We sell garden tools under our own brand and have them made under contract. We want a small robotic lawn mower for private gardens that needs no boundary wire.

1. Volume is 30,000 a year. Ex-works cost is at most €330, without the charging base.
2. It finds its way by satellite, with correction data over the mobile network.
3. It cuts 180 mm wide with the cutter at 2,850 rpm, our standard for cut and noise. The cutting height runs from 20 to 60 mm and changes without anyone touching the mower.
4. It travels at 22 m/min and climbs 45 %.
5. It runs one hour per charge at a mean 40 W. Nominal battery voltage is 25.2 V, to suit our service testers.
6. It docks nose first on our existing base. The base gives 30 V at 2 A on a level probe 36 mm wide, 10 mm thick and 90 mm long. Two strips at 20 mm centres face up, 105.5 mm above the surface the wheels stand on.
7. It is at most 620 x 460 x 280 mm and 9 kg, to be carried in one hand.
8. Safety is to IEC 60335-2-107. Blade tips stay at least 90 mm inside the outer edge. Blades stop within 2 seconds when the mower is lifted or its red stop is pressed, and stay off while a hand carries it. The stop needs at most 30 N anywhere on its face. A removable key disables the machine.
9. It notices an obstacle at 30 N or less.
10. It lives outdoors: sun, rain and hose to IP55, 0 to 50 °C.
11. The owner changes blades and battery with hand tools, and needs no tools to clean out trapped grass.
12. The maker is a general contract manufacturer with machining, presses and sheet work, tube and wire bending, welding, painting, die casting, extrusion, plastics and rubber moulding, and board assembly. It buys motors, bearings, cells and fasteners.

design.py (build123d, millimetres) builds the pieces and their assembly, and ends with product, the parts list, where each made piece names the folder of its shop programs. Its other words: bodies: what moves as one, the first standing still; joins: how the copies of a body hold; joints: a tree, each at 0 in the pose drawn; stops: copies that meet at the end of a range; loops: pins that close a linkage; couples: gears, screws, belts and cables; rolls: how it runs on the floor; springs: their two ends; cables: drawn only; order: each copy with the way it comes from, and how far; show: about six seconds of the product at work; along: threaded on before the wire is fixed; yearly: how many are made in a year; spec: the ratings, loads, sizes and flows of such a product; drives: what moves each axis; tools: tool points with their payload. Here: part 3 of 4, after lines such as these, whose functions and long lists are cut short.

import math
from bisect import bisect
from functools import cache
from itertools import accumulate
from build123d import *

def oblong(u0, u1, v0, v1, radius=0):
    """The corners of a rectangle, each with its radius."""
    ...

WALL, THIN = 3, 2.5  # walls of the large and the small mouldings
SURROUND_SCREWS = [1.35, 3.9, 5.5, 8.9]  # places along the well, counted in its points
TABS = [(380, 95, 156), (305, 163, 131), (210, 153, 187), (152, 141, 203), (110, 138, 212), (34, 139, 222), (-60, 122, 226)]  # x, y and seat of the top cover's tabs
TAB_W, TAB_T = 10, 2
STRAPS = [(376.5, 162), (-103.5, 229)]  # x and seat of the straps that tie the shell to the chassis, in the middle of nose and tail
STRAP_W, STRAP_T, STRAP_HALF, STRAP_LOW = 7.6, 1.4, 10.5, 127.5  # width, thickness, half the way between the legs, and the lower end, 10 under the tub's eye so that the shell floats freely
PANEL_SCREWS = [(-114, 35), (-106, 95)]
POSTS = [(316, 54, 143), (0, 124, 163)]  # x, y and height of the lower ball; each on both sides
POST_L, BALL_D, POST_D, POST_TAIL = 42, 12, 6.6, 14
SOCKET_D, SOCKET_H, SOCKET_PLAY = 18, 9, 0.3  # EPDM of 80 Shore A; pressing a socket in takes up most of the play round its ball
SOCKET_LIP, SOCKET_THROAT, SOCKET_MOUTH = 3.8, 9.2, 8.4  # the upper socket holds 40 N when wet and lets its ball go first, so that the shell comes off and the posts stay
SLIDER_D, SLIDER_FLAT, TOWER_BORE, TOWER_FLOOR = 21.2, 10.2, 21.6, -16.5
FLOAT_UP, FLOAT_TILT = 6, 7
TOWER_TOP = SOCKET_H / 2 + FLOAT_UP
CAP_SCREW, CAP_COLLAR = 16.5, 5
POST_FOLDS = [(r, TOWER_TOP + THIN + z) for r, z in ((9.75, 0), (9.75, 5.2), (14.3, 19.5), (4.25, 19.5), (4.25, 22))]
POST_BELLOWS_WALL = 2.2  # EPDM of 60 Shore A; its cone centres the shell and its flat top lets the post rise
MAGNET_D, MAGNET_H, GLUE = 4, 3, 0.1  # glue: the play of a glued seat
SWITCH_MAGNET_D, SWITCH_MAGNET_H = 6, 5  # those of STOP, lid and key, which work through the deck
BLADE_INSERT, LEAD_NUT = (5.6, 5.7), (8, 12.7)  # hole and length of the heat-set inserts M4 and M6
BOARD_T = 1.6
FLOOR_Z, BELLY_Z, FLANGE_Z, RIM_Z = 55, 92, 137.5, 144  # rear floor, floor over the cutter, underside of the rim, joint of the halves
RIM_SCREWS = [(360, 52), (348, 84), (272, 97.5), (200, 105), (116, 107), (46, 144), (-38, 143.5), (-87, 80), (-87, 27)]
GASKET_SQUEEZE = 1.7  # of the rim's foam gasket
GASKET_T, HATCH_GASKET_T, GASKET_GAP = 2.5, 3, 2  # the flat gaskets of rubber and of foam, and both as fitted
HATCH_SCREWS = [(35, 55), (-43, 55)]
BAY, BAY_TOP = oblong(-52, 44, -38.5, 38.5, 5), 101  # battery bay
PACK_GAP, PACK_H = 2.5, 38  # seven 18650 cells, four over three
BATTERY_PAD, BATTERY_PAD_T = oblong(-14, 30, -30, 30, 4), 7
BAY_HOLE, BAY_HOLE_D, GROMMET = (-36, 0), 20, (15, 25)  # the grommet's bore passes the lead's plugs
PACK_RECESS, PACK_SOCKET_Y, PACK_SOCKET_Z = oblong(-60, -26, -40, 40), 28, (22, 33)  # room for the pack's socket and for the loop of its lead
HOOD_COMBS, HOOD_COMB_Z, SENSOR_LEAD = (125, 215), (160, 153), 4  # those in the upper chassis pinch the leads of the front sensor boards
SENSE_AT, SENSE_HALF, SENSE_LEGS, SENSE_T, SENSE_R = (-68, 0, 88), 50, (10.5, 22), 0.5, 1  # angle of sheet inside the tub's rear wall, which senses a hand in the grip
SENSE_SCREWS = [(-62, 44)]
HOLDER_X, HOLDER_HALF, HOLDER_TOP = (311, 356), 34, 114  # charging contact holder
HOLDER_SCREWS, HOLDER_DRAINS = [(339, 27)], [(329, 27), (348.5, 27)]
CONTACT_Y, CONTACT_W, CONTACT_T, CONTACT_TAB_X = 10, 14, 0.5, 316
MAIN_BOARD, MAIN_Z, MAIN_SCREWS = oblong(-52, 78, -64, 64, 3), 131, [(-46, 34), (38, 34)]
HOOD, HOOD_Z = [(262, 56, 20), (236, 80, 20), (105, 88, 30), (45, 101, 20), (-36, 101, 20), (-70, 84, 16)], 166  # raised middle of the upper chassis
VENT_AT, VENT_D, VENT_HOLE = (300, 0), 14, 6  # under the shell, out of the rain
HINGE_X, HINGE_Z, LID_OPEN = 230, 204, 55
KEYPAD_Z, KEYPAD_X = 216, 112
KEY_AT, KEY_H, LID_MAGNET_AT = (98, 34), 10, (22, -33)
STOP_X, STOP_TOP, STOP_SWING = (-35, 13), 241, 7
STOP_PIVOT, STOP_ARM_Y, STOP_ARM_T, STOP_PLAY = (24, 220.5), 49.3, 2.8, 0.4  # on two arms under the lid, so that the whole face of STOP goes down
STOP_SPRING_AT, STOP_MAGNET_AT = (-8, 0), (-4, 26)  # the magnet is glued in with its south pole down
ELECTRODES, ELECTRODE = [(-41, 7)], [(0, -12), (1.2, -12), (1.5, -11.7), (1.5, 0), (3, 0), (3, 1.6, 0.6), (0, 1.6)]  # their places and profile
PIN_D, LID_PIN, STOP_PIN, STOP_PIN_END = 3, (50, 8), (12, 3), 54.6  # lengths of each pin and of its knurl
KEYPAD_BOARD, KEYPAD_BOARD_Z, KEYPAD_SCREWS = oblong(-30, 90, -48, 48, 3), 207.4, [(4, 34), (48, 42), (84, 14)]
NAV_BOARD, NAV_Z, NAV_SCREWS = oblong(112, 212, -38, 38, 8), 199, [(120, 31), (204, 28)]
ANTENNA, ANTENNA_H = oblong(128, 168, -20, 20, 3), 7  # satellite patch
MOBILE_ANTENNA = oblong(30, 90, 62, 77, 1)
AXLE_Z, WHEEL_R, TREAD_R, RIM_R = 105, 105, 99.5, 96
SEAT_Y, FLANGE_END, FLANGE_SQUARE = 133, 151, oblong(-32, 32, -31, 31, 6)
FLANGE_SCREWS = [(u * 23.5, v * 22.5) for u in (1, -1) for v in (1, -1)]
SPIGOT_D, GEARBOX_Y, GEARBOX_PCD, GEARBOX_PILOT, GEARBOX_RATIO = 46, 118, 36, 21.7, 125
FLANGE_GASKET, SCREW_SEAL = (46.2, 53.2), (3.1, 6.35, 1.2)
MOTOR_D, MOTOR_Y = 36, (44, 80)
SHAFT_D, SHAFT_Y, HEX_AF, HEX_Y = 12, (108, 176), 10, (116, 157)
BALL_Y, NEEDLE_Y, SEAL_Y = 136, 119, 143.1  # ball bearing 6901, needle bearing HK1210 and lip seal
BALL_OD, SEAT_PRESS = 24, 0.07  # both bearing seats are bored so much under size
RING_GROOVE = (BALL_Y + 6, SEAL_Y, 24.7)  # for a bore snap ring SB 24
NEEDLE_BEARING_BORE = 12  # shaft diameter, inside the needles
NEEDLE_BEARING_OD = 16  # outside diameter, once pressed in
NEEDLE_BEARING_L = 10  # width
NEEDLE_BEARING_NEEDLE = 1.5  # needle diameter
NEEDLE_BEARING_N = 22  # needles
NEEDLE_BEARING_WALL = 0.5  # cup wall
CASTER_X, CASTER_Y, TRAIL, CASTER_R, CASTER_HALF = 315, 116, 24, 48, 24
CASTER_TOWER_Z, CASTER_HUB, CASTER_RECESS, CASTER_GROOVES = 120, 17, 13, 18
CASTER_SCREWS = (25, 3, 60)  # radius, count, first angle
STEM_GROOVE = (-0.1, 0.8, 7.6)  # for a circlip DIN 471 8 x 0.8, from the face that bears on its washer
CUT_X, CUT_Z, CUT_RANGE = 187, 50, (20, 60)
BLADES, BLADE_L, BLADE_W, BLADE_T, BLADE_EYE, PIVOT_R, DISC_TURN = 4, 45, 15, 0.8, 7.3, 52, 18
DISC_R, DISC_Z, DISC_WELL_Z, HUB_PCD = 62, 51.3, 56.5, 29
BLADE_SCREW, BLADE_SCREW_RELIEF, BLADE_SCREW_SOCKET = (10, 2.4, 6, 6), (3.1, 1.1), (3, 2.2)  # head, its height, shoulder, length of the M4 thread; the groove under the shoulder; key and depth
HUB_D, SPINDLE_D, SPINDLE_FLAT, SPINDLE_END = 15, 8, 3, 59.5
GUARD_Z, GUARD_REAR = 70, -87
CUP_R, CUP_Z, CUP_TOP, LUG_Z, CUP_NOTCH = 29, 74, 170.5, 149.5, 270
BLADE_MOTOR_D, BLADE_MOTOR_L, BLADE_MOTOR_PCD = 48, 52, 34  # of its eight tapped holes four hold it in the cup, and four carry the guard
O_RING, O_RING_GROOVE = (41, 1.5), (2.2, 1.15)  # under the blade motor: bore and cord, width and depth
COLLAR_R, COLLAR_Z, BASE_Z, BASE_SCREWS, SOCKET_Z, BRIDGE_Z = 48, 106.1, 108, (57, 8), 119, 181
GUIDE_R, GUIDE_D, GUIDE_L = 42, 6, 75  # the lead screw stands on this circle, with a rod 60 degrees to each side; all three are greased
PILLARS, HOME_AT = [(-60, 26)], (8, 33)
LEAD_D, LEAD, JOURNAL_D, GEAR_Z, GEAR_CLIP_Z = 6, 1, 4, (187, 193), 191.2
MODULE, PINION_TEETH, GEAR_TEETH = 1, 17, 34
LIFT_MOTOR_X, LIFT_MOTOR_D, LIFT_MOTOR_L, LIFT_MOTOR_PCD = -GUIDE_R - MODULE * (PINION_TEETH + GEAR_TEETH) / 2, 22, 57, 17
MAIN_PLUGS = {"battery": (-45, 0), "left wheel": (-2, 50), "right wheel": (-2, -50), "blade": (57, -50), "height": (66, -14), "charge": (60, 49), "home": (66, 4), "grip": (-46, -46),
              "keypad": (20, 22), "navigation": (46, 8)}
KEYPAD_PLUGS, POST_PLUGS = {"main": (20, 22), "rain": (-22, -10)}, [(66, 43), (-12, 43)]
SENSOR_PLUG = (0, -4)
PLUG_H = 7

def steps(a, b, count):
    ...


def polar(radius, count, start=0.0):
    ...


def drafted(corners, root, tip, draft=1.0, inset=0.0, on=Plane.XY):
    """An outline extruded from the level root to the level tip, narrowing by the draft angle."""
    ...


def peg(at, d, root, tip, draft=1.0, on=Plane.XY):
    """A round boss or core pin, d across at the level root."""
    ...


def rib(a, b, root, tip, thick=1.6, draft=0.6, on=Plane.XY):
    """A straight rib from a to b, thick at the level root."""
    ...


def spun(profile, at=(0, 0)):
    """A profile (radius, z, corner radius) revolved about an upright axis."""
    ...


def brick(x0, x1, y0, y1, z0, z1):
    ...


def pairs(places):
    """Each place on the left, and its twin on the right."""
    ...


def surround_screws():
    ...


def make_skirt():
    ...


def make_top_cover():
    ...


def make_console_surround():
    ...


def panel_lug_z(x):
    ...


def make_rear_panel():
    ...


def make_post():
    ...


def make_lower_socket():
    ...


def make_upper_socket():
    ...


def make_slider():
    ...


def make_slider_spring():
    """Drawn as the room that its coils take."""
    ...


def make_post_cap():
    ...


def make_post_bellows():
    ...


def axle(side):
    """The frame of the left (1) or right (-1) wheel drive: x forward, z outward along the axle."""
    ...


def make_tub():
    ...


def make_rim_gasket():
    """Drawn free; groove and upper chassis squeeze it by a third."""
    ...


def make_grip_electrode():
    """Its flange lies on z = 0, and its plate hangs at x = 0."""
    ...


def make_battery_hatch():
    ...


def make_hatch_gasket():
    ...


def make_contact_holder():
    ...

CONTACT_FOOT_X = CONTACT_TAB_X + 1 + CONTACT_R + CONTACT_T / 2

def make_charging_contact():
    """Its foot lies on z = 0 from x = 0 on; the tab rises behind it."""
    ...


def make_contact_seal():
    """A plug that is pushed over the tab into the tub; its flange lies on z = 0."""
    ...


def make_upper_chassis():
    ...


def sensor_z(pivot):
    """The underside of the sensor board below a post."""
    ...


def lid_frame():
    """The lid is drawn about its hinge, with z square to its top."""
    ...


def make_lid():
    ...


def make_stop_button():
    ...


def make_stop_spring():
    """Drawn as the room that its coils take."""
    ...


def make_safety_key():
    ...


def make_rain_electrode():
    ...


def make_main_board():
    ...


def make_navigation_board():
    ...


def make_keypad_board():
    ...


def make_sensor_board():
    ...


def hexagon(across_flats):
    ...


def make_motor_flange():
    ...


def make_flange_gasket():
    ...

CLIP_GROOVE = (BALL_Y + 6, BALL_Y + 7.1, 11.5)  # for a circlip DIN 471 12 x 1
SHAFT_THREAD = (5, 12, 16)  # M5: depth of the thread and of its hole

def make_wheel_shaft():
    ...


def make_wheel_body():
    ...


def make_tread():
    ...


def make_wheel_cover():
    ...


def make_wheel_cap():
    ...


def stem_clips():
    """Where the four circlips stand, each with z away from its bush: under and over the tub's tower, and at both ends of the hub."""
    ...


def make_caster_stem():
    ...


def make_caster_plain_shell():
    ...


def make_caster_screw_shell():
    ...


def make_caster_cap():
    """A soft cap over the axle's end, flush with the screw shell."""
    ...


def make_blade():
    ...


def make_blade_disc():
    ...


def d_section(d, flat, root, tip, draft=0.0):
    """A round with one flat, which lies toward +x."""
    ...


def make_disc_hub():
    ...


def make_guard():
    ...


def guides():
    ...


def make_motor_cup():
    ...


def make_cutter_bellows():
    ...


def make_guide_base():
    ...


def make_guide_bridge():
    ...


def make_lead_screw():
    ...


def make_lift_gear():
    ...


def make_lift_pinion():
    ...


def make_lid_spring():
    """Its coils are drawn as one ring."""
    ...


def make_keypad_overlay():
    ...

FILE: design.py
def make_blade_screw():
    head, high, shoulder, thread = BLADE_SCREW
    gap, (neck, relief), (key, deep) = DISC_Z - CUT_Z, BLADE_SCREW_RELIEF, BLADE_SCREW_SOCKET
    with BuildPart() as screw:
        add(spun([(0, high), (head / 2 - 1.5, high, 0.8), (head / 2, high - 1.2, 0.5), (head / 2, 0, 0.3), (shoulder / 2, 0), (shoulder / 2, -gap),
                  (neck / 2, -gap), (neck / 2, -gap - relief), (2, -gap - relief), (2, 0.4 - gap - thread), (1.6, -gap - thread), (0, -gap - thread)]))
        add(drafted(hexagon(key), high, high - deep, 0), mode=Mode.SUBTRACT)
    return screw.part


def make_battery_pad():
    with BuildPart() as pad:
        add(drafted(BATTERY_PAD, 0, BATTERY_PAD_T, 0))
    return pad.part


# ---------------------------------------------------------------- bought parts
def make_pan_screw(d, length, head, high, tapping=False):
    """A pan head with a cross recess; a screw for plastics ends in a point."""
    point, tip = (0.8 * d, 0.1 * d) if tapping else (0.12 * d, 0.38 * d)
    with BuildPart() as screw:
        add(spun([(0, high), (0.33 * head, high), (head / 2, 0.5 * high, 0.4 * high), (head / 2, 0), (d / 2, 0), (d / 2, point - length), (tip, -length), (0, -length)]))
        add([rib(*polar(0.26 * head, 2, turn), high, 0.35 * high, 0.2 * d, 0) for turn in (0, 90)], mode=Mode.SUBTRACT)
    return screw.part


def make_button_screw(d, length, head, high, key):
    with BuildPart() as screw:
        add(spun([(0, high), (0.4 * d, high), (0.4 * head, 0.62 * high, 0.3 * head), (head / 2, 0.15 * high), (head / 2, 0), (d / 2, 0), (d / 2, 0.12 * d - length), (0.38 * d, -length), (0, -length)]))
        add(drafted(hexagon(key), high, 0.35 * high, 0), mode=Mode.SUBTRACT)
    return screw.part


def make_ring(bore, outside, low, top):
    """Washers and bearing rings."""
    with BuildPart() as ring:
        add(spun(oblong(bore / 2, outside / 2, low, top)))
    return ring.part


def make_insert(d, hole, length):
    """Its two bands of knurl stand 0.35 higher and melt into the wall; they are drawn at the size of the hole."""
    r, waist = hole / 2 + 0.02, hole / 2 - 0.25
    with BuildPart() as insert:
        add(spun([(d / 2, 0), (r, 0), (r, -0.35 * length), (waist, -0.35 * length), (waist, -0.5 * length), (r, -0.5 * length), (r, 0.8 - length), (r - 0.1, 0.8 - length), (r - 0.1, -length), (d / 2, -length)]))
    return insert.part


def make_pin(d, length, edge):
    """Dowel pins and disc magnets."""
    with BuildPart() as pin:
        Cylinder(d / 2, length, align=(Align.CENTER, Align.CENTER, Align.MIN))
        chamfer(pin.edges().filter_by(GeomType.CIRCLE), edge)
    return pin.part


def make_needle_bearing_cup():
    with BuildPart() as cup:
        Cylinder(NEEDLE_BEARING_OD / 2, NEEDLE_BEARING_L)
        fillet(cup.edges().filter_by(GeomType.CIRCLE), 0.8 * NEEDLE_BEARING_WALL)  # drawn and rolled over
        Cylinder(NEEDLE_BEARING_OD / 2 - NEEDLE_BEARING_WALL, NEEDLE_BEARING_L - 2 * NEEDLE_BEARING_WALL, mode=Mode.SUBTRACT)
        Cylinder(NEEDLE_BEARING_BORE / 2 + 0.2 * NEEDLE_BEARING_NEEDLE, NEEDLE_BEARING_L, mode=Mode.SUBTRACT)  # the lips keep the cage in
    return Pos(0, 0, NEEDLE_BEARING_L / 2) * cup.part


def make_needle_bearing_needles():
    middle, room = (NEEDLE_BEARING_BORE + NEEDLE_BEARING_NEEDLE) / 2, NEEDLE_BEARING_L - 2 * NEEDLE_BEARING_WALL
    with BuildPart() as needles:
        Cylinder(middle + 0.25 * NEEDLE_BEARING_NEEDLE, room - 0.2)  # the cage
        Cylinder(middle - 0.2 * NEEDLE_BEARING_NEEDLE, room, mode=Mode.SUBTRACT)
        with PolarLocations(middle, NEEDLE_BEARING_N):
            Cylinder(NEEDLE_BEARING_NEEDLE / 2 - 0.01, room - 0.4 * NEEDLE_BEARING_NEEDLE - 0.6)
    return Pos(0, 0, NEEDLE_BEARING_L / 2) * needles.part


def make_circlip(groove, thick, lug, width, gap, hole):
    """DIN 471, as it sits in its groove."""
    inner, aside = groove / 2, gap / 2 + hole
    with BuildPart() as ring:
        with BuildSketch():
            with Locations((0, 0.2 * width)):
                Circle(inner + 0.8 * width)
            with Locations((0, -0.6 * inner)):
                Rectangle(gap + 4 * hole, inner + lug, align=(Align.CENTER, Align.MAX))
            Circle(inner + lug, mode=Mode.INTERSECT)
            Circle(inner, mode=Mode.SUBTRACT)
            Rectangle(gap, inner + 2 * lug, align=(Align.CENTER, Align.MAX), mode=Mode.SUBTRACT)
            with Locations((0, -math.sqrt((inner + lug - hole) ** 2 - aside**2))), GridLocations(2 * aside, 0, 2, 1):
                Circle(hole / 2, mode=Mode.SUBTRACT)
        extrude(amount=thick)
    return ring.part


def make_snap_ring():
    r = RING_GROOVE[2] / 2
    with BuildPart() as ring:
        add(spun(oblong(r - 1.75, r, 0, 1)))
        add(brick(0, r + 1, -2, 2, 0, 1), mode=Mode.SUBTRACT)
    return ring.part


def make_knurled_pin(length, knurl):
    """The crests that the knurl raises above the pin are left out."""
    with BuildPart() as pin:
        add(make_pin(PIN_D, length, 0.3))
        add([rib(a, b, 0, knurl, 0.25, 0) for a, b in zip(polar(PIN_D / 2 - 0.15, 12), polar(PIN_D, 12))], mode=Mode.SUBTRACT)
    return pin.part


def make_cable_tie(bundle):
    r = bundle / 2
    with BuildPart() as tie:
        add([spun(oblong(r, r + 1, -1.25, 1.25)), drafted(oblong(-2.5, 2.5, r, r + 3.6, 0.4), -2.35, 2.35, 0)])
    return tie.part


def make_shell_strap(x, seat):
    """A releasable cable tie, closed round the deck's web and the tub's eye, with its head at the bottom."""
    loop, half = oblong(x - STRAP_HALF - STRAP_T, x + STRAP_HALF + STRAP_T, STRAP_LOW - STRAP_T, seat + STRAP_T, STRAP_T + 0.3), STRAP_W / 2
    with BuildPart() as strap:
        add(drafted(loop, -half, half, 0, on=Plane.XZ) - drafted(loop, -half, half, 0, STRAP_T, Plane.XZ))
        add(brick(x - 5.5, x + 5.5, -5.5, 5.5, STRAP_LOW - 7, STRAP_LOW - 0.5) - brick(x - 4, x + 4, -4, 4, STRAP_LOW - 8, STRAP_LOW - 2))  # the latch in its head and the spare end are left out
    return strap.part


def make_shaft_seal():
    """Its rim stands on the bearing's snap ring; the air side is at the top."""
    with BuildPart() as seal:
        add(spun([(10.4, 0), (11.6, 0), (12.03, 0.7), (12.03, 6.3), (11.6, 7), (7.5, 7), (7.4, 5), (6, 2.4), (7.6, 1.4), (8.6, 1.8), (8.2, 5), (10.4, 5)]))
    return seal.part


def make_o_ring():
    with BuildPart() as ring:
        Torus(sum(O_RING) / 2, O_RING[1] / 2)
    return ring.part


def make_bush():
    with BuildPart() as bush:
        add(spun([(4, -9), (4.55, -9), (5, -8.2), (5, 0), (7.5, 0), (7.5, 1, 0.2), (4.3, 1), (4, 0.7)]))
    return bush.part


def make_toothed_ring(rim, root, tips):
    """A push-on clip or push-in ring: radii of its plain edge, of the roots of its six teeth and of their tips."""
    with BuildPart() as ring:
        add(spun([(rim, 0), (rim, 0.25), (root, 0.25), (tips, 0.9), (tips, 0.65), (root, 0)]))
        add([rib(a, b, -1, 2, 0.6, 0) for a, b in zip(polar(root, 6), polar(tips + (tips - root) / 2, 6))], mode=Mode.SUBTRACT)
    return ring.part


def make_tab_clip():
    with BuildPart() as clip:
        with BuildSketch():
            RectangleRounded(TAB_W + 7, TAB_T + 8, 1.5)
            Rectangle(TAB_W, TAB_T, mode=Mode.SUBTRACT)
            with GridLocations(TAB_W, 0, 2, 1):
                Rectangle(1, TAB_T + 4, mode=Mode.SUBTRACT)
        extrude(amount=-0.4)
    return clip.part


def make_grommet():
    r, bore, rim = (d / 2 for d in (BAY_HOLE_D, *GROMMET))
    with BuildPart() as grommet:
        add(spun([(bore, 2, 0.4), (rim, 2, 0.8), (rim, 0, 0.8), (r, 0), (r, -WALL), (rim, -WALL, 0.8), (rim, -WALL - 2, 0.8), (bore, -WALL - 2, 0.4)]))
    return grommet.part


def make_vent():
    with BuildPart() as vent:
        add(peg((0, 0), VENT_D, 0, 0.4, 0))
    return vent.part


def make_battery():
    x, y, (floor, top) = BAY_HOLE[0], PACK_SOCKET_Y, PACK_SOCKET_Z
    with BuildPart() as pack:
        add(drafted(BAY, 0, PACK_H, 0, PACK_GAP))
        fillet(pack.edges().group_by(Axis.Z)[-1], 2)
        add(drafted(PACK_RECESS, floor, PACK_H, 0), mode=Mode.SUBTRACT)
        add([brick(x - 6, x + 6, y - 4, y + 4, floor, top), brick(x - 3, x + 3, y + 4, y + 5.5, floor, top - 2)])  # three-way socket with the lead's plug in it, and its latch
    return pack.part


def make_plate(plan, high):
    """Antennas."""
    with BuildPart() as plate:
        add(drafted(plan, 0, high, 0))
    return plate.part


def make_wheel_motor():
    (rear, front), r = MOTOR_Y, MOTOR_D / 2
    with BuildPart() as stator:
        add(spun([(0, rear), (r, rear, 1.5), (r, front), (2.55, front), (2.55, front - 4), (8.3, front - 4), (8.3, rear + 9), (2.55, rear + 9), (2.55, rear + 4), (0, rear + 4)]))
    return stator.part


def make_wheel_rotor():
    rear, front = MOTOR_Y
    with BuildPart() as rotor:
        add([peg((0, 0), 5, rear + 4.1, front + 1, 0), peg((0, 0), 16, rear + 9.2, front - 4.2, 0), peg((0, 0), 7, front + 0.5, front + 8, 0)])
    return rotor.part


def make_gearbox():
    front, r = MOTOR_Y[1], MOTOR_D / 2
    with BuildPart() as housing:
        add(spun([(r - 3, front), (r, front), (r, GEARBOX_Y - 8), (21.5, GEARBOX_Y - 8), (21.5, GEARBOX_Y), (GEARBOX_PILOT / 2, GEARBOX_Y), (GEARBOX_PILOT / 2, HEX_Y[0] - 0.1), (9.05, HEX_Y[0] - 0.1), (9.05, SHAFT_Y[0]), (r - 3, SHAFT_Y[0])]))
        add([peg(at, 3, GEARBOX_Y, GEARBOX_Y - 8, 0) for at in polar(GEARBOX_PCD / 2, 4, 45)], mode=Mode.SUBTRACT)
    return housing.part


def make_gearbox_carrier():
    front = MOTOR_Y[1]
    with BuildPart() as carrier:
        add([peg((0, 0), MOTOR_D - 6.4, front + 0.3, SHAFT_Y[0] - 0.2, 0), peg((0, 0), 18, front + 9, HEX_Y[0] - 0.4, 0)])
        add([peg((0, 0), 7.4, front, front + 8.5, 0), drafted(hexagon(HEX_AF + 0.06), SHAFT_Y[0] - 0.6, HEX_Y[0], 0)], mode=Mode.SUBTRACT)
    return carrier.part


def make_blade_motor():
    face, r = CUP_Z + 3, BLADE_MOTOR_D / 2
    top, bore = face + BLADE_MOTOR_L, SPINDLE_D / 2 + 0.03
    with BuildPart() as stator:
        add(spun([(bore, face - 2), (10, face - 2), (10, face), (r, face, 0.8), (r, top, 2), (0, top), (0, top - 3), (bore, top - 3), (bore, top - 12), (12.4, top - 12), (12.4, face + 8), (bore, face + 8)]))
        add([peg(at, 3, face, face + 7, 0) for at in polar(BLADE_MOTOR_PCD / 2, 8)], mode=Mode.SUBTRACT)
    return stator.part


def make_blade_rotor():
    face = CUP_Z + 3
    top = face + BLADE_MOTOR_L
    with BuildPart() as rotor:
        add([d_section(SPINDLE_D, SPINDLE_FLAT, SPINDLE_END, CUP_Z), peg((0, 0), SPINDLE_D, CUP_Z, top - 3.2, 0), peg((0, 0), 24, face + 8.1, top - 12.1, 0)])
        add(peg((0, 0), 4, SPINDLE_END, SPINDLE_END + 10, 0), mode=Mode.SUBTRACT)
    return rotor.part


def make_height_motor():
    with BuildPart() as motor:
        add(spun([(2.02, 2), (6, 2), (6, 0), (LIFT_MOTOR_D / 2, 0, 0.4), (LIFT_MOTOR_D / 2, -LIFT_MOTOR_L, 1), (0, -LIFT_MOTOR_L), (0, -8), (5.1, -8), (5.1, -4.9), (2.02, -4.9)]))
        add([peg(at, 2.5, 0, -4, 0) for at in polar(LIFT_MOTOR_PCD / 2, 4, 45)], mode=Mode.SUBTRACT)
    return motor.part


def make_height_motor_shaft():
    with BuildPart() as shaft:
        add([peg((0, 0), 10, -7.9, -5, 0), peg((0, 0), JOURNAL_D, -5, 4, 0), d_section(JOURNAL_D, JOURNAL_D / 2 - 0.5, 4, 12)])
    return shaft.part


# ---------------------------------------------------------------- places
SIDES = {"left": 1, "right": -1}
AXLES = [axle(side).location for side in SIDES.values()]
SWIVELS = [Pos(CASTER_X, side * CASTER_Y) for side in SIDES.values()]
HUBS = [[Plane((CASTER_X - TRAIL, side * CASTER_Y, CASTER_R), (1, 0, 0), (0, way, 0)).location for way in (-1, 1)] for side in SIDES.values()]
SUPPORTS = [Pos(*at) for at in pairs(POSTS)]
STEM_CLIPS = [swivel * place for swivel in SWIVELS for place in stem_clips()]
CUTTER = Pos(CUT_X, 0)
DISC = CUTTER * Rot(0, 0, DISC_TURN)
PIVOTS = [DISC * Rot(0, 0, 360 * k / BLADES) * Pos(PIVOT_R, 0, CUT_Z) for k in range(BLADES)]
LIFT_MOTOR = CUTTER * Pos(LIFT_MOTOR_X, 0, BRIDGE_Z)
UNDER = Rot(180, 0, 0)  # a screw that goes in from below
SENSORS = [*(Pos(x, y, sensor_z(z)) * Rot(0, 0, 180 * (y < 0)) for x, y, z in pairs(POSTS)), CUTTER * Pos(*HOME_AT, BRIDGE_Z + 8 + BOARD_T) * Rot(0, 180, 0)]
LID = lid_frame().location
LID_MAGNET = LID * Pos(lid_frame().to_local_coords(Vector(*LID_MAGNET_AT, KEYPAD_Z + 3)))
LID_COIL = Plane((HINGE_X, 0, HINGE_Z), (1, 0, 0), (0, -1, 0)).location

if __name__ == "__main__":
    long_screw, short_screw = make_pan_screw(3.5, 13, 6.6, 2.9, True), make_pan_screw(2.9, 9.5, 5.5, 2.4, True)
    magnet, switch_magnet, bush = make_pin(MAGNET_D, MAGNET_H, 0.15), make_pin(SWITCH_MAGNET_D, SWITCH_MAGNET_H, 0.15), make_bush()
    copies = lambda piece, places: [place * piece for place in places]
    assembly = Compound(children=[
        make_tub(),  # Tub-1
        Pos(0, 0, -GASKET_SQUEEZE / 2) * make_rim_gasket(),  # Rim gasket-1
        make_upper_chassis(),  # Upper chassis-1
        *copies(make_pan_screw(3.5, 16, 6.6, 2.9, True), [Pos(x, y, FLANGE_Z) * UNDER for x, y in pairs(RIM_SCREWS)]),  # Rim screw
        Pos(*VENT_AT, RIM_Z + WALL) * make_vent(),  # Vent-1
        Pos(*SENSE_AT) * make_grip_electrode(),  # Grip electrode-1
        *copies(short_screw, [Pos(x, y, SENSE_AT[2] + SENSE_T) for x, y in pairs(SENSE_SCREWS)]),  # Electrode screw
        Pos(0, 0, FLOOR_Z + WALL) * make_battery(),  # Battery-1
        Pos(0, 0, BAY_TOP - BATTERY_PAD_T) * make_battery_pad(),  # Battery pad-1
        Pos(*BAY_HOLE, BAY_TOP + WALL) * make_grommet(),  # Grommet-1
        Pos(0, 0, FLOOR_Z + WALL) * make_hatch_gasket(),  # Hatch gasket-1
        make_battery_hatch(),  # Battery hatch-1
        *copies(long_screw, [Pos(x, y, FLOOR_Z + 1) * UNDER for x, y in pairs(HATCH_SCREWS)]),  # Hatch screw
        make_contact_holder(),  # Contact holder-1
        *copies(make_charging_contact(), [Pos(CONTACT_FOOT_X, side * CONTACT_Y, HOLDER_TOP - CONTACT_T) for side in (1, -1)]),  # Charging contact
        *copies(make_contact_seal(), [Pos(CONTACT_TAB_X, side * CONTACT_Y, HOLDER_TOP + WALL) for side in (1, -1)]),  # Contact seal
        *copies(make_pan_screw(3.5, 35, 6.6, 2.9, True), [Pos(x, y, BELLY_Z - 2) * UNDER for x, y in pairs(HOLDER_SCREWS)]),  # Holder screw
        Pos(0, 0, MAIN_Z) * make_main_board(),  # Main board-1
        *copies(long_screw, [Pos(x, y, MAIN_Z + BOARD_T) for x, y in pairs(MAIN_SCREWS)]),  # Main board screw
        Pos(0, 0, NAV_Z) * make_navigation_board(),  # Navigation board-1
        *copies(short_screw, [Pos(x, y, NAV_Z) * UNDER for x, y in pairs(NAV_SCREWS)]),  # Navigation board screw
        Pos(0, 0, NAV_Z + BOARD_T) * make_plate(ANTENNA, ANTENNA_H),  # Satellite antenna-1
        Pos(0, 0, HOOD_Z - WALL - 1) * make_plate(MOBILE_ANTENNA, 1),  # Mobile antenna-1
        Pos(0, 0, KEYPAD_BOARD_Z) * make_keypad_board(),  # Keypad board-1
        *copies(make_pan_screw(2.2, 6.5, 4.2, 1.8, True), [Pos(x, y, KEYPAD_BOARD_Z) * UNDER for x, y in pairs(KEYPAD_SCREWS)]),  # Keypad board screw
        Pos(0, 0, KEYPAD_Z) * make_keypad_overlay(),  # Keypad overlay-1
        *copies(make_sensor_board(), SENSORS),  # Sensor board
        *copies(short_screw, [place * Pos(way * CAP_SCREW, 0) * UNDER for place in SENSORS for way in (1, -1)]),  # Sensor board screw
        *copies(make_rain_electrode(), [Pos(x, y, KEYPAD_Z) for x, y in pairs(ELECTRODES)]),  # Rain electrode
        LID * make_lid(),  # Lid-1
        LID_COIL * Pos(0, 0, -LID_PIN[0] / 2) * make_knurled_pin(*LID_PIN),  # Lid pin-1
        LID_COIL * make_lid_spring(),  # Lid spring-1
        LID_MAGNET * switch_magnet,  # Lid magnet-1
        make_stop_button(),  # Stop button-1
        *copies(make_knurled_pin(*STOP_PIN), [Plane((STOP_PIVOT[0], side * STOP_PIN_END, STOP_PIVOT[1]), z_dir=(0, -side, 0)) for side in (1, -1)]),  # Stop pin
        Pos(*STOP_SPRING_AT, KEYPAD_Z) * make_stop_spring(),  # Stop spring-1
        Pos(*STOP_MAGNET_AT, KEYPAD_Z + 4.5) * switch_magnet,  # Stop magnet-1
        Pos(*KEY_AT, KEYPAD_Z) * make_safety_key(),  # Safety key-1
        Pos(*KEY_AT, KEYPAD_Z - 7.5) * switch_magnet,  # Key magnet-1
        # Wheel drives
        *copies(make_motor_flange(), AXLES),  # Motor flange
        *copies(make_flange_gasket(), [a * Pos(0, 0, SEAT_Y - GASKET_T) for a in AXLES]),  # Flange gasket
        *copies(long_screw, [a * Pos(x, y, SEAT_Y + 3) for a in AXLES for x, y in FLANGE_SCREWS]),  # Flange screw
        *copies(make_wheel_motor(), AXLES),  # Wheel motor stator
        *copies(make_wheel_rotor(), AXLES),  # Wheel motor rotor
        *copies(make_gearbox(), AXLES),  # Wheel gearbox
        *copies(make_gearbox_carrier(), AXLES),  # Wheel gearbox carrier
        *copies(make_ring(*SCREW_SEAL[:2], 0, SCREW_SEAL[2]), [a * Pos(x, y, SEAT_Y + 3) for a in AXLES for x, y in polar(GEARBOX_PCD / 2, 4, 45)]),  # Screw seal
        *copies(make_pan_screw(3, 25, 5.6, 2.4), [a * Pos(x, y, SEAT_Y + 3 + SCREW_SEAL[2]) for a in AXLES for x, y in polar(GEARBOX_PCD / 2, 4, 45)]),  # Gearbox screw, thread lock
        *copies(make_wheel_shaft(), AXLES),  # Wheel shaft
        *copies(make_needle_bearing_cup(), [a * Pos(0, 0, NEEDLE_Y) for a in AXLES]),  # Needle bearing cup
        *copies(make_needle_bearing_needles(), [a * Pos(0, 0, NEEDLE_Y) for a in AXLES]),  # Needle bearing needles
        *copies(make_ring(SHAFT_D, 15.8, 0, 6), [a * Pos(0, 0, BALL_Y) for a in AXLES]),  # Wheel bearing inner ring
        *copies(make_ring(15.9, BALL_OD, 0, 6), [a * Pos(0, 0, BALL_Y) for a in AXLES]),  # Wheel bearing outer ring
        *copies(make_circlip(CLIP_GROOVE[2], 1, 3.3, 1.8, 3.3, 1.7), [a * Pos(0, 0, CLIP_GROOVE[0]) for a in AXLES]),  # Shaft circlip
        *copies(make_snap_ring(), [a * Pos(0, 0, RING_GROOVE[0]) for a in AXLES]),  # Bearing snap ring
        *copies(make_shaft_seal(), [a * Pos(0, 0, SEAL_Y) for a in AXLES]),  # Shaft seal
        *copies(make_wheel_body(), AXLES),  # Wheel body
        *copies(make_tread(), AXLES),  # Tread
        *copies(make_ring(5.3, 10, 0, 1), [a * Pos(0, 0, SHAFT_Y[1] + 3) for a in AXLES]),  # Wheel washer
        *copies(make_button_screw(5, 12, 9.5, 2.75, 3), [a * Pos(0, 0, SHAFT_Y[1] + 4) for a in AXLES]),  # Wheel screw, thread lock
        *copies(make_wheel_cover(), AXLES),  # Wheel cover
        *copies(make_wheel_cap(), AXLES),  # Wheel cap
        # Casters
        *copies(make_caster_stem(), SWIVELS),  # Caster stem
        *copies(bush, [s * end for s in SWIVELS for end in (Pos(0, 0, CASTER_TOWER_Z) * UNDER, Pos(0, 0, RIM_Z))]),  # Swivel bush
        *copies(make_caster_plain_shell(), [hub[0] for hub in HUBS]),  # Caster plain shell
        *copies(make_caster_screw_shell(), [hub[1] for hub in HUBS]),  # Caster screw shell
        *copies(make_pan_screw(2.9, 13, 5.5, 2.4, True), [hub[1] * Pos(x, y, THIN) for hub in HUBS for x, y in polar(*CASTER_SCREWS)]),  # Caster screw
        *copies(bush, [end * Pos(0, 0, CASTER_HUB) for hub in HUBS for end in hub]),  # Caster bush
        *copies(make_caster_cap(), [hub[1] for hub in HUBS]),  # Caster cap
        *copies(make_ring(8, 14, -1, 0), STEM_CLIPS),  # Thrust washer
        *copies(make_circlip(STEM_GROOVE[2], 0.8, 3.2, 1.5, 1.8, 1.2), STEM_CLIPS),  # Stem circlip
        # Cutter
        CUTTER * make_cutter_bellows(),  # Cutter bellows-1
        CUTTER * make_guide_base(),  # Guide base-1
        *copies(long_screw, [CUTTER * Pos(x, y, BASE_Z + 3) for x, y in polar(*BASE_SCREWS)]),  # Guide base screw
        *copies(make_pin(GUIDE_D, GUIDE_L, 0.6), [CUTTER * Pos(x, y, BASE_Z + 3) for x, y in guides()]),  # Guide rod
        CUTTER * make_guide_bridge(),  # Guide bridge-1
        *copies(long_screw, [CUTTER * Pos(x, y, BRIDGE_Z + 3) for x, y in pairs(PILLARS)]),  # Bridge screw
        CUTTER * Pos(-GUIDE_R, 0) * make_lead_screw(),  # Lead screw-1
        CUTTER * Pos(-GUIDE_R, 0) * make_lift_gear(),  # Lift gear-1
        CUTTER * Pos(LIFT_MOTOR_X, 0) * make_lift_pinion(),  # Lift pinion-1
        *copies(make_toothed_ring(4.75, 3.1, JOURNAL_D / 2), [CUTTER * Pos(x, 0, GEAR_CLIP_Z) for x in (-GUIDE_R, LIFT_MOTOR_X)]),  # Gear clip
        LIFT_MOTOR * make_height_motor(),  # Height motor-1
        LIFT_MOTOR * make_height_motor_shaft(),  # Height motor shaft-1
        *copies(make_pan_screw(2.5, 6, 5, 2.1), [LIFT_MOTOR * Pos(x, y, 3) for x, y in polar(LIFT_MOTOR_PCD / 2, 4, 45)]),  # Height motor screw, thread lock
        CUTTER * make_motor_cup(),  # Motor cup-1
        CUTTER * Pos(-GUIDE_R, 0, CUP_TOP) * make_insert(LEAD_D, *LEAD_NUT),  # Lead nut-1
        CUTTER * Pos(*HOME_AT, CUP_TOP - MAGNET_H) * magnet,  # Home magnet-1
        CUTTER * Pos(0, 0, CUP_Z + 3 - O_RING_GROOVE[1] / 2) * make_o_ring(),  # Motor O-ring-1
        CUTTER * make_blade_motor(),  # Blade motor stator-1
        DISC * make_blade_rotor(),  # Blade motor rotor-1
        *copies(make_pan_screw(3, 8, 5.6, 2.4), [CUTTER * Pos(x, y, CUP_Z) * UNDER for x, y in polar(BLADE_MOTOR_PCD / 2, 4)]),  # Motor screw, thread lock
        CUTTER * make_guard(),  # Guard-1
        *copies(make_pan_screw(3, 12, 5.6, 2.4), [CUTTER * Pos(x, y, GUARD_Z) * UNDER for x, y in polar(BLADE_MOTOR_PCD / 2, 4, 45)]),  # Guard screw, thread lock
        DISC * make_disc_hub(),  # Disc hub-1
        DISC * Pos(0, 0, DISC_WELL_Z + 0.2) * UNDER * make_button_screw(4, 10, 7.6, 2.2, 2.5),  # Hub screw, thread lock-1
        DISC * make_blade_disc(),  # Blade disc-1
        *copies(make_button_screw(4, 8, 7.6, 2.2, 2.5), [DISC * Pos(x, y, DISC_WELL_Z) * UNDER for x, y in polar(HUB_PCD / 2, 4)]),  # Disc screw, thread lock
        *copies(make_insert(4, *BLADE_INSERT), [p * Pos(0, 0, DISC_Z - CUT_Z) * UNDER for p in PIVOTS]),  # Blade insert
        *copies(make_blade(), PIVOTS),  # Blade
        *copies(make_blade_screw(), [p * UNDER for p in PIVOTS]),  # Blade screw, thread lock
        # The floating shell on its supports
        *copies(make_slider_spring(), [s * Pos(0, 0, TOWER_FLOOR) for s in SUPPORTS]),  # Slider spring
        *copies(make_slider(), SUPPORTS),  # Slider
        *copies(make_lower_socket(), SUPPORTS),  # Lower socket
        *copies(make_post(), SUPPORTS),  # Post
        *copies(magnet, [s * Pos(0, 0, -POST_TAIL) for s in SUPPORTS]),  # Post magnet
        *copies(make_post_cap(), SUPPORTS),  # Post cap
        *copies(short_screw, [s * Pos(way * CAP_SCREW, 0, TOWER_TOP + THIN) for s in SUPPORTS for way in (1, -1)]),  # Cap screw
        *copies(make_post_bellows(), SUPPORTS),  # Post bellows
        *copies(make_cable_tie(2 * POST_FOLDS[0][0] + POST_BELLOWS_WALL - 0.2), [s * Pos(0, 0, TOWER_TOP + THIN + CAP_COLLAR / 2) for s in SUPPORTS]),  # Bellows tie
        *copies(make_upper_socket(), [s * Pos(0, 0, POST_L) for s in SUPPORTS]),  # Upper socket
        *copies(make_toothed_ring(6.5, 7.7, SOCKET_D / 2 - 0.02), [s * Pos(0, 0, POST_L - SOCKET_LIP) * UNDER for s in SUPPORTS]),  # Socket ring
        make_skirt(),  # Skirt-1
        make_top_cover(),  # Top cover-1
        *copies(make_tab_clip(), [Pos(x, y, z - WALL) for x, y, z in pairs(TABS)]),  # Tab clip
        make_console_surround(),  # Console surround-1
        *copies(short_screw, [Pos(x, y, z - WALL) * UNDER for x, y, z in surround_screws()]),  # Surround screw
        make_rear_panel(),  # Rear panel-1
        *copies(long_screw, [Pos(x, y, panel_lug_z(x)) * UNDER for x, y in pairs(PANEL_SCREWS)]),  # Panel screw
        make_shell_strap(*STRAPS[0]),  # Nose strap-1
        make_shell_strap(*STRAPS[1]),  # Tail strap-1
    ])


# ---------------------------------------------------------------- the product
def made(material, finish, *names, **more):
    return {name: {"folder": name.lower().replace(" ", "_"), "material": material, "finish": finish, **more} for name in names}


def bought(what, *names, **more):
    return {name: {"bought": what, **more} for name in names}


def each(name, count, first=1):
    return [f"{name}-{k}" for k in range(first, first + count)]

def thread(male, d, pitch, at, start, end):
    return {"male": male, "d": d, "pitch": pitch, "from": [*at, start], "to": [*at, end]}


def put(copies, way=None, travel=40, **more):
    return {"put": [copies] if isinstance(copies, str) else copies, **({"from": list(way), "travel": travel} if way else {}), **more}


def hinge(name, on, moves, at, axis, **more):
    return {"name": name, "type": "hinge", "on": on, "moves": moves, "at": list(at), "axis": list(axis), **more}


def cable(d, finish, *points):
    """Points (x, y, z, direction) on the chassis, or with the name of another body in front."""
    named = [p if isinstance(p[0], str) else ("chassis", *p) for p in points]
    return {"d": d, "finish": finish, "through": [[body, [x, y, z], list(way)] for body, x, y, z, way in named]}


def bumped(angle):
    """The shell is pushed straight back: all four posts tilt alike, and their sliders stay on the floor."""
    return {joint: value for k, _ in FOUR for joint, value in ((f"post {k}.tilt", angle), (f"lift {k}", 0))}


def coiled(centre, radius, top, foot, start, quarters):
    """Points of a lead that winds down anticlockwise from the angle start, a quarter turn apart."""
    ways = [Vector(1, 0).rotate(Axis.Z, start + 90 * k) for k in range(quarters + 1)]
    return [(centre[0] + radius * way.X, centre[1] + radius * way.Y, z, (-way.Y, way.X, -0.1)) for way, z in zip(ways, steps(top, foot, quarters + 1))]


def post_lead(pair, side, *points):
    """From the sensor board under a post, through points on the left or their mirror image, to the keypad board."""
    (x, y, z), plug = POSTS[pair], POST_PLUGS[pair]
    left = [(x, y + SENSOR_PLUG[1] - 3, sensor_z(z) - 2, RIGHT), *points, (*plug, KEYPAD_BOARD_Z - PLUG_H, UP)]
    return cable(SENSOR_LEAD, "grey plastic", *((x, side * y, z, (u, side * v, w)) for x, y, z, (u, v, w) in left))


def main_plug(name):
    return (*MAIN_PLUGS[name], MAIN_Z + BOARD_T + PLUG_H, DOWN)


UP, DOWN, AHEAD, BACK, LEFT, RIGHT = (0, 0, 1), (0, 0, -1), (1, 0, 0), (-1, 0, 0), (0, 1, 0), (0, -1, 0)
DARK, GREY, BLACK = "#2c2c2f plastic", "#515154 plastic", "#1d1d1f plastic"
WHEEL_MOTOR = "brushless planetary gear motor 36 mm, 24 V, 15 W, gearbox 125:1, 3 N m, 33 rpm, with Hall encoder"
BLADE_MOTOR = "brushless motor 48 mm, 24 V, 36 W, 2850 rpm, 0.12 N m, with Hall encoder and two sealed ball bearings"
HEIGHT_MOTOR = "planetary gear motor 22 mm, 24 V, 400 rpm, 0.07 N m, with encoder and suppression capacitors"
NEEDLE_BEARING = "drawn cup needle bearing HK1210, 12 x 16 x 10"
TRAVEL_SPEED, BLADE_RPM, LIFT_RPM = 22000 / 60, 2850, 400  # mm a second; turns a minute

PIECES = {
    **made("ASA", GREY, "Skirt"),
    **made("ASA", "#ffae1e plastic", "Top cover"),
    **made("ASA", DARK, "Console surround", "Rear panel", "Wheel cover", "Wheel cap", "Lid", "Upper chassis"),
    **made("ASA", "#d0231c plastic", "Stop button", "Safety key"),
    **made("PP-GF30", GREY, "Tub", "Battery hatch", "Guard"),
    **made("PP-GF30", DARK, "Wheel body", "Caster plain shell", "Caster screw shell", "Post cap"),
    **made("PA6-GF30", BLACK, "Motor flange", "Contact holder", "Motor cup", "Guide base", "Guide bridge", "Post"),
    **made("PA6-GF30", GREY, "Blade disc"),
    **made("acetal (POM)", BLACK, "Slider"),
    **made("acetal (POM)", "white plastic", "Lift gear", "Lift pinion"),
    **made("TPE", "#1f1f21 rubber", "Tread"),
    **made("TPE", DARK, "Caster cap"),
    **made("rubber EPDM", "black rubber", "Cutter bellows", "Post bellows", "Flange gasket", "Contact seal", "Lower socket", "Upper socket"),
    **made("foam", "black foam", "Battery pad", "Rim gasket", "Hatch gasket"),  # closed-cell EPDM
    **made("PET", "#8a8d90 plastic", "Keypad overlay", flexible=True),
    **made("stainless steel 420", "stainless steel", "Blade"),
    **made("case-hardening steel 16MnCr5", "zinc steel", "Wheel shaft", threads=[thread(False, SHAFT_THREAD[0], 0.8, (0, 0), SHAFT_Y[1], SHAFT_Y[1] - SHAFT_THREAD[1])]),
    **made("stainless steel 304", "stainless steel", "Rain electrode", "Stop spring", "Slider spring"),
    **made("stainless spring steel 301", "stainless steel", "Lid spring"),
    **made("bolt steel 23MnB4", "zinc steel", "Blade screw, thread lock", folder="blade_screw", threads=[thread(True, 4, 0.7, (0, 0), CUT_Z - DISC_Z - BLADE_SCREW_RELIEF[1], CUT_Z - DISC_Z - BLADE_SCREW[3])]),
    **made("stainless steel 304", "stainless steel", "Lead screw", threads=[thread(True, LEAD_D, LEAD, (0, 0), SOCKET_Z, BRIDGE_Z - 0.3)]),
    **made("mild steel S235", "zinc steel", "Caster stem"),
    **made("galvanised steel DX51D", "zinc steel", "Grip electrode"),
    **made("aluminium A380", "aluminium", "Disc hub"),
    **made("phosphor bronze", "gold", "Charging contact", flexible=True),
    **made("FR4", "green", "Main board", "Navigation board", "Keypad board", "Sensor board"),
    **bought("TAPPING 3.5x35", "Holder screw", finish="stainless steel"),
    **bought("TAPPING 3.5x16", "Rim screw", finish="stainless steel"),
    **bought("TAPPING 3.5x13", "Hatch screw", "Main board screw", "Flange screw", "Guide base screw", "Bridge screw", "Panel screw", finish="stainless steel"),
    **bought("TAPPING 2.9x13", "Caster screw", finish="stainless steel"),
    **bought("TAPPING 2.9x9.5", "Navigation board screw", "Sensor board screw", "Cap screw", "Surround screw", "Electrode screw", finish="stainless steel"),
    **bought("TAPPING 2.2x6.5", "Keypad board screw", finish="stainless steel"),
    **bought("ISO7045 M3x25", "Gearbox screw, thread lock", finish="stainless steel"),
    **bought("ISO7045 M3x12", "Guard screw, thread lock", finish="stainless steel"),
    **bought("ISO7045 M3x8", "Motor screw, thread lock", finish="stainless steel"),
    **bought("ISO7045 M2.5x6", "Height motor screw, thread lock", finish="stainless steel"),
    **bought("ISO7380 M5x12", "Wheel screw, thread lock", finish="stainless steel"),
    **bought("ISO7380 M4x10", "Hub screw, thread lock", finish="stainless steel"),
    **bought("ISO7380 M4x8", "Disc screw, thread lock", finish="stainless steel"),
    **bought("ISO7089 M5", "Wheel washer", finish="stainless steel"),
    **bought("brass heat-set insert M4, 5.7 long, knurl 6.3 for a 5.6 hole", "Blade insert", material="brass C360", finish="brass", grams=0.6, threads=[thread(False, 4, 0.7, (0, 0), 0, -BLADE_INSERT[1])]),
    **bought("brass heat-set insert M6, 12.7 long, knurl 8.7 for an 8 hole", "Lead nut", material="brass C360", finish="brass", grams=2.6, threads=[thread(False, LEAD_D, LEAD, (0, 0), 0, -LEAD_NUT[1])]),
    **bought("MAGNET 6x5", "Lid magnet", "Stop magnet", "Key magnet"),
    **bought("MAGNET 4x3", "Home magnet", "Post magnet"),
    **bought("ISO2338 6x75", "Guide rod", finish="stainless steel"),
    **bought("knurled pin for plastics 3 x 50, knurl 3.2 x 8, stainless", "Lid pin", material="stainless steel 303", finish="stainless steel", grams=2.8),
    **bought("knurled pin for plastics 3 x 12, knurl 3.2 x 3, stainless", "Stop pin", material="stainless steel 303", finish="stainless steel", grams=0.65),
    **bought("ORING 41x1.5", "Motor O-ring", material="rubber NBR"),
    **bought("bonded seal for M3, 3.1 x 6.35 x 1.2, steel ring with nbr lip", "Screw seal", material="stainless steel and rubber NBR", finish="stainless steel", grams=0.2),
    **bought("BEARING 6901", "Wheel bearing inner ring", "Wheel bearing outer ring"),
    **bought(NEEDLE_BEARING, "Needle bearing cup", material="case-hardened sheet steel", finish="bright steel", grams=2.5),
    **bought(NEEDLE_BEARING, "Needle bearing needles", material="bearing steel 100Cr6", finish="bright steel", grams=2.1),
    **bought("shaft circlip DIN 471 12 x 1, groove 11.5 x 1.1", "Shaft circlip", material="spring steel", finish="blackened spring steel", grams=0.5, flexible=True),
    **bought("bore snap ring SB 24, section 1.75 x 1, groove 24.7 x 1.1", "Bearing snap ring", material="spring steel", finish="blackened spring steel", grams=0.9, flexible=True),
    **bought("rotary shaft seal 12 x 24 x 7, type A, nbr", "Shaft seal", material="rubber NBR", finish="black rubber", grams=4.6),
    **bought("flanged plain bush 8 x 10 x 10, flange 15, plastic", "Swivel bush", "Caster bush", material="filled pa6 with solid lubricant", finish="dark grey plastic", grams=0.55),
    **bought("shaft circlip DIN 471 8 x 0.8, groove 7.6 x 0.9, stainless", "Stem circlip", material="stainless spring steel", finish="stainless steel", grams=0.24, flexible=True),
    **bought("shim ring 8 x 14 x 1, stainless, DIN 988", "Thrust washer", material="stainless steel 304", finish="stainless steel", grams=0.8),
    **bought("push-on retaining clip for a 4 mm shaft, stainless", "Gear clip", material="stainless spring steel 301", finish="stainless steel", grams=0.1, flexible=True),
    **bought("push-in retaining clip for an 18 mm bore, stainless", "Socket ring", material="stainless spring steel 301", finish="stainless steel", grams=0.25, flexible=True),
    **bought("cable tie 2.5 x 100, nylon, 80 N, black", "Bellows tie", material="pa66", finish=BLACK, grams=0.3, flexible=True),
    **bought("releasable cable tie 7.6 x 150, nylon, 220 N, black", "Nose strap", material="pa66", finish=BLACK, grams=2.3, flexible=True),  # spare ends cut back to 10 mm
    **bought("releasable cable tie 7.6 x 300, nylon, 220 N, black", "Tail strap", material="pa66", finish=BLACK, grams=3.9, flexible=True),
    **bought("push-on clip for a 10 x 2 mm tab, stainless", "Tab clip", material="stainless spring steel 301", finish="stainless steel", grams=0.4, flexible=True),
    **bought("rubber grommet for a 20 mm hole, 20 x 15, 3 mm panel", "Grommet", material="rubber", finish="black rubber", grams=2.17, flexible=True),
    **bought("self-adhesive pressure vent 14 mm, membrane on a polyester ring, IP67", "Vent", material="PET", finish="white plastic", grams=0.1),
    **bought("lithium-ion battery pack 25.2 V 2.5 Ah, seven 18650 cells, with protection board, thermistor and keyed socket", "Battery", material="lithium-ion cells in shrink sleeve", finish="blue plastic", grams=400),
    **bought("active GNSS patch antenna L1 and L2, 40 x 40 x 7", "Satellite antenna", material="ceramic", finish="beige plastic", grams=45),
    **bought("self-adhesive LTE antenna 60 x 15 with U.FL lead", "Mobile antenna", material="FR4", finish=BLACK, grams=3),
    **bought(WHEEL_MOTOR, "Wheel motor stator", material="steel and copper", finish="zinc steel", grams=170),
    **bought(WHEEL_MOTOR, "Wheel motor rotor", material="steel and magnets", finish="steel", grams=42),
    **bought(WHEEL_MOTOR, "Wheel gearbox", material="steel", finish="steel", grams=135, threads=[thread(False, 3, 0.5, at, GEARBOX_Y, GEARBOX_Y - 8) for at in polar(GEARBOX_PCD / 2, 4, 45)]),
    **bought(WHEEL_MOTOR, "Wheel gearbox carrier", material="steel", finish="steel", grams=115),
    **bought(BLADE_MOTOR, "Blade motor stator", material="steel and copper", finish="zinc steel", grams=350, threads=[thread(False, 3, 0.5, at, CUP_Z + 3, CUP_Z + 10) for at in polar(BLADE_MOTOR_PCD / 2, 8)]),
    **bought(BLADE_MOTOR, "Blade motor rotor", material="steel and magnets", finish="steel", grams=120, threads=[thread(False, 4, 0.7, (0, 0), SPINDLE_END, SPINDLE_END + 10)]),
    **bought(HEIGHT_MOTOR, "Height motor", material="steel and zinc", finish="zinc steel", grams=82, threads=[thread(False, 2.5, 0.45, at, 0, -4) for at in polar(LIFT_MOTOR_PCD / 2, 4, 45)]),
    **bought(HEIGHT_MOTOR, "Height motor shaft", material="steel C45", finish="steel", grams=3),
}

TWO, FOUR = list(enumerate(SIDES.items(), 1)), list(enumerate(pairs(POSTS), 1))
TAB_CLIPS, SURROUND_SCREW_COPIES = each("Tab clip", 2 * len(TABS)), each("Surround screw", 2 * len(SURROUND_SCREWS))

BODIES = {
    "chassis": ["Tub-1"],
    "carriage": ["Motor cup-1", "Lead nut-1", "Home magnet-1", "Motor O-ring-1", "Blade motor stator-1", *each("Motor screw, thread lock", 4), "Guard-1", *each("Guard screw, thread lock", 4)],
    "disc": ["Blade motor rotor-1", "Disc hub-1", "Hub screw, thread lock-1", "Blade disc-1", *each("Disc screw, thread lock", 4), *each("Blade insert", BLADES), *each("Blade screw, thread lock", BLADES)],
    **{f"blade {k}": [f"Blade-{k}"] for k in range(1, BLADES + 1)},
    "lead screw": ["Lead screw-1", "Lift gear-1", "Gear clip-1"],
    "pinion": ["Height motor shaft-1", "Lift pinion-1", "Gear clip-2"],
    "lid": ["Lid-1", "Lid magnet-1"],
    "stop button": ["Stop button-1", "Stop magnet-1"],
    "key": ["Safety key-1", "Key magnet-1"],
    "shell": ["Skirt-1", "Top cover-1", "Console surround-1", "Rear panel-1", *TAB_CLIPS, *SURROUND_SCREW_COPIES, *each("Panel screw", 4), *each("Upper socket", 4), *each("Socket ring", 4), "Nose strap-1", "Tail strap-1"],
    **{f"slider {k}": [f"Slider-{k}", f"Lower socket-{k}"] for k, _ in FOUR},
    **{f"post {k}": [f"Post-{k}", f"Post magnet-{k}"] for k, _ in FOUR},
}
FLOAT_TURN = round(FLOAT_TILT * POST_L / POSTS[0][0], 1)  # the shell turns about a front post until the rear ones have tilted all their way
FLOAT_RANGE = {"tilt": [-FLOAT_TILT, FLOAT_TILT], "lean": [-FLOAT_TILT, FLOAT_TILT], "turn": [-FLOAT_TURN, FLOAT_TURN]}
SEATED = {f"lift {k}": 0 for k, _ in FOUR[1:]}  # a shell that is pushed aside keeps its sliders on their floors; three of them fix its height
JOINTS = [
    {"name": "cutting height", "type": "slide", "on": "chassis", "moves": "carriage", "at": [CUT_X + guides()[0][0], guides()[0][1], CUP_TOP], "axis": list(UP), "range": [z - CUT_Z for z in CUT_RANGE]},
    hinge("lead screw", "chassis", "lead screw", (CUT_X - GUIDE_R, 0, BRIDGE_Z), UP),
    hinge("height motor", "chassis", "pinion", (CUT_X + LIFT_MOTOR_X, 0, BRIDGE_Z), UP),
    hinge("spindle", "carriage", "disc", (CUT_X, 0, CUP_Z), UP),
    *(hinge(f"blade {k}", "disc", f"blade {k}", pivot.position, UP) for k, pivot in enumerate(PIVOTS, 1)),
    hinge("stop", "chassis", "stop button", (STOP_PIVOT[0], 0, STOP_PIVOT[1]), RIGHT, range=[0, STOP_SWING]),
    hinge("lid", "chassis", "lid", (HINGE_X, 0, HINGE_Z), LEFT, range=[0, LID_OPEN], after={"stop": STOP_SWING}, holds_by=["Stop button-1", "Lid-1"]),
    {"name": "key", "type": "slide", "on": "chassis", "moves": "key", "at": [*KEY_AT, KEYPAD_Z], "axis": list(UP), "range": [0, 15], "comes_out": True, "after": {"stop": STOP_SWING, "lid": LID_OPEN}},
    # A shell that is lifted at one corner tips about the opposite one, whose slider stays on its floor
    *({"name": f"lift {k}", "type": "slide", "on": "chassis", "moves": f"slider {k}", "at": list(at), "axis": list(UP), "range": [0, FLOAT_UP], "after": {f"lift {5 - k}": 0}} for k, at in FOUR),
    *({"name": f"post {k}", "type": "ball", "on": f"slider {k}", "moves": f"post {k}", "at": list(at), "axis": list(UP), "range": FLOAT_RANGE, "after": SEATED} for k, at in FOUR),
    {"name": "shell", "type": "ball", "on": "post 1", "moves": "shell", "at": [*POSTS[0][:2], POSTS[0][2] + POST_L], "axis": list(UP), "range": FLOAT_RANGE, "after": SEATED},
]
JOINS = [
    ["Vent-1", "Upper chassis-1", "glue"], ["Keypad overlay-1", "Upper chassis-1", "glue"], ["Mobile antenna-1", "Upper chassis-1", "glue"],
    ["Satellite antenna-1", "Navigation board-1", "solder"],  # only its feed pin is soldered; its own adhesive tape carries it
    ["Battery pad-1", "Battery-1", "glue"], ["Lid pin-1", "Upper chassis-1", "press"], ["Lid magnet-1", "Lid-1", "glue"], ["Stop magnet-1", "Stop button-1", "glue"], ["Key magnet-1", "Safety key-1", "glue"],
    ["Home magnet-1", "Motor cup-1", "glue"], ["Lift gear-1", "Lead screw-1", "press"], ["Lift pinion-1", "Height motor shaft-1", "press"],
    ["Gear clip-1", "Lead screw-1", "clamp"], ["Gear clip-2", "Height motor shaft-1", "clamp"],
    ["Lead nut-1", "Motor cup-1", "press"], *([f"Blade insert-{k}", "Blade disc-1", "press"] for k in range(1, BLADES + 1)),  # knurled inserts, pressed in hot
    *([clip, "Top cover-1", "clamp"] for clip in TAB_CLIPS),
    ["Nose strap-1", "Skirt-1", "tie"], ["Tail strap-1", "Skirt-1", "tie"],
    *(join for k, _ in FOUR for join in ([f"Lower socket-{k}", f"Slider-{k}", "press"], [f"Upper socket-{k}", "Skirt-1", "press"], [f"Socket ring-{k}", "Skirt-1", "clamp"],
                                         [f"Post bellows-{k}", f"Post cap-{k}", "press"], [f"Bellows tie-{k}", f"Post bellows-{k}", "tie"], [f"Post magnet-{k}", f"Post-{k}", "glue"])),
]
COUPLES = [
    {"follows": "lead screw", "drive": "cutting height", "ratio": -360 / LEAD, "between": ["Lead screw-1", "Lead nut-1"]},
    {"follows": "height motor", "drive": "lead screw", "ratio": -GEAR_TEETH / PINION_TEETH, "between": ["Lift pinion-1", "Lift gear-1"]},
]
DRIVES = [
    {"joint": "spindle", "by": ["Blade motor stator-1", "Blade motor rotor-1"], "rated": 0.12, "peak": 0.16, "speed": BLADE_RPM * 6},  # its peak is what the bridge's current limit gives
    {"joint": "cutting height", "by": ["Height motor-1", "Height motor shaft-1"], "rated": 120, "peak": 240, "speed": LIFT_RPM / 60 * PINION_TEETH / GEAR_TEETH * LEAD},
]
WHEEL_STEPS, CASTER_STEPS, WHEEL_FITTING, MOTOR_CABLES = [], [], [], []

for k, (name, side) in TWO:
    out, back = (0, side, 0), (0, -side, 0)
    one, two = lambda piece: f"{piece}-{k}", lambda piece: each(piece, 2, 2 * k - 1)
    clips, washers = (each(piece, 4, 4 * k - 3) for piece in ("Stem circlip", "Thrust washer"))
    BODIES |= {
        f"{name} wheel": [*map(one, ("Wheel shaft", "Wheel gearbox carrier", "Needle bearing needles", "Wheel bearing inner ring", "Shaft circlip", "Wheel body", "Tread", "Wheel washer", "Wheel screw, thread lock", "Wheel cover", "Wheel cap"))],
        f"{name} rotor": [one("Wheel motor rotor")],
        f"{name} stem": [one("Caster stem"), *clips, *washers],
        f"{name} caster": [one("Caster plain shell"), one("Caster screw shell"), one("Caster cap"), *two("Caster bush"), *each("Caster screw", 3, 3 * k - 2)],
    }
    JOINTS += [
        hinge(f"{name} wheel", "chassis", f"{name} wheel", (0, side * BALL_Y, AXLE_Z), LEFT),
        hinge(f"{name} rotor", "chassis", f"{name} rotor", (0, side * MOTOR_Y[1], AXLE_Z), LEFT),
        hinge(f"{name} swivel", "chassis", f"{name} stem", (CASTER_X, side * CASTER_Y, CASTER_TOWER_Z), UP),
        hinge(f"{name} caster", f"{name} stem", f"{name} caster", (CASTER_X - TRAIL, side * CASTER_Y, CASTER_R), LEFT),
    ]
    JOINS += [
        [one("Tread"), one("Wheel body"), "overmould"], [one("Wheel cover"), one("Wheel body"), "snap"], [one("Wheel cap"), one("Wheel cover"), "snap"],
        [one("Shaft circlip"), one("Wheel shaft"), "snap"], [one("Bearing snap ring"), one("Motor flange"), "snap"], [one("Wheel bearing inner ring"), one("Wheel shaft"), "press"],
        *([one(piece), one("Motor flange"), "press"] for piece in ("Needle bearing cup", "Wheel bearing outer ring", "Shaft seal")),
        *([bush, "Tub-1", "press"] for bush in two("Swivel bush")),
        *([clip, one("Caster stem"), "snap"] for clip in clips),
        *([bush, one(shell), "press"] for bush, shell in zip(two("Caster bush"), ("Caster plain shell", "Caster screw shell"))),
        [one("Stop pin"), "Upper chassis-1", "press"], [one("Rain electrode"), "Upper chassis-1", "glue"],
        [one("Contact seal"), "Tub-1", "press"], [one("Caster cap"), one("Caster screw shell"), "press"],
    ]
    COUPLES.append({"follows": f"{name} rotor", "drive": f"{name} wheel", "ratio": GEARBOX_RATIO, "between": [one("Wheel motor rotor"), one("Wheel gearbox carrier")], "unit": True})
    DRIVES.append({"joint": f"{name} wheel", "by": [one("Wheel motor stator"), one("Wheel motor rotor")], "rated": 3, "peak": 4.5, "speed": round(math.degrees(TRAVEL_SPEED / WHEEL_R))})
    WHEEL_STEPS += [
        {"group": f"{name} shaft", "steps": [put(one("Wheel shaft")), put([one("Wheel bearing inner ring"), one("Wheel bearing outer ring")], out, 50), put(one("Shaft circlip"), out, 50)]},
        {"group": f"{name} drive", "steps": [
            put(one("Motor flange")), put([one("Needle bearing cup"), one("Needle bearing needles")], out, 50), put(f"@{name} shaft", out, 60), put(one("Bearing snap ring"), out, 50), put(one("Shaft seal"), out),
            put([*map(one, ("Wheel motor stator", "Wheel motor rotor", "Wheel gearbox", "Wheel gearbox carrier"))], back),
            put(each("Screw seal", 4, 4 * k - 3), out), put(each("Gearbox screw, thread lock", 4, 4 * k - 3), out, 50), put(one("Flange gasket"), back, 100)]},
        put(f"@{name} drive", out, 120), put(each("Flange screw", 4, 4 * k - 3), out),
    ]
    CASTER_STEPS += [
        put(two("Swivel bush")[0], DOWN), put(two("Swivel bush")[1], UP),
        {"group": f"{name} caster", "steps": [put(one("Caster plain shell")), put(one("Caster screw shell"), LEFT), put(each("Caster screw", 3, 3 * k - 2), LEFT), put(two("Caster bush")[0], RIGHT), put(two("Caster bush")[1], LEFT)]},
        {"group": f"{name} stem", "steps": [put(one("Caster stem")), put(clips[2], LEFT, 60), put(washers[2], LEFT, 60), put(f"@{name} caster", LEFT, 60), put(washers[3], LEFT), put(clips[3], LEFT),
                                            put(one("Caster cap"), LEFT), put(clips[0], UP), put(washers[0], UP)]},
        put(f"@{name} stem", DOWN, 120), put(washers[1], UP), put(clips[1], UP),
    ]
    WHEEL_FITTING += [
        {"group": f"{name} wheel", "steps": [put(one("Wheel body")), put(one("Tread"), in_place="poured")]},  # injected as a second shot
        put(f"@{name} wheel", out, 50), put(one("Wheel washer"), out), put(one("Wheel screw, thread lock"), out), put(one("Wheel cover"), out, 50), put(one("Wheel cap"), out),
    ]
    MOTOR_CABLES.append(cable(4, "black rubber", (-2, side * 77, AXLE_Z + MOTOR_D / 2, UP), (-2, side * 77, 140, UP), (-2, side * 63.5, 153.5, back), main_plug(f"{name} wheel")))

ORDER = [
    put("Tub-1"), put("Grip electrode-1", UP, 100), put(each("Electrode screw", 2), UP, 100),
    put("Cutter bellows-1", UP, 100), put("Guide base-1", UP, 60), put(each("Guide base screw", BASE_SCREWS[1]), UP, 100), put(each("Guide rod", 2), UP),
    {"group": "cup", "steps": [put("Motor cup-1"), put(["Lead nut-1", "Home magnet-1"], UP), put("Motor O-ring-1", UP, 130), put(["Blade motor stator-1", "Blade motor rotor-1"], UP, 130),
                               put(each("Motor screw, thread lock", 4), DOWN), put("Lead screw-1", UP, 80)]},
    put("@cup", UP, 140),
    {"group": "bridge", "steps": [put("Guide bridge-1"), put(["Height motor-1", "Height motor shaft-1"], DOWN), put(each("Height motor screw, thread lock", 4), UP), put("Lift pinion-1", UP), put("Gear clip-2", UP)]},
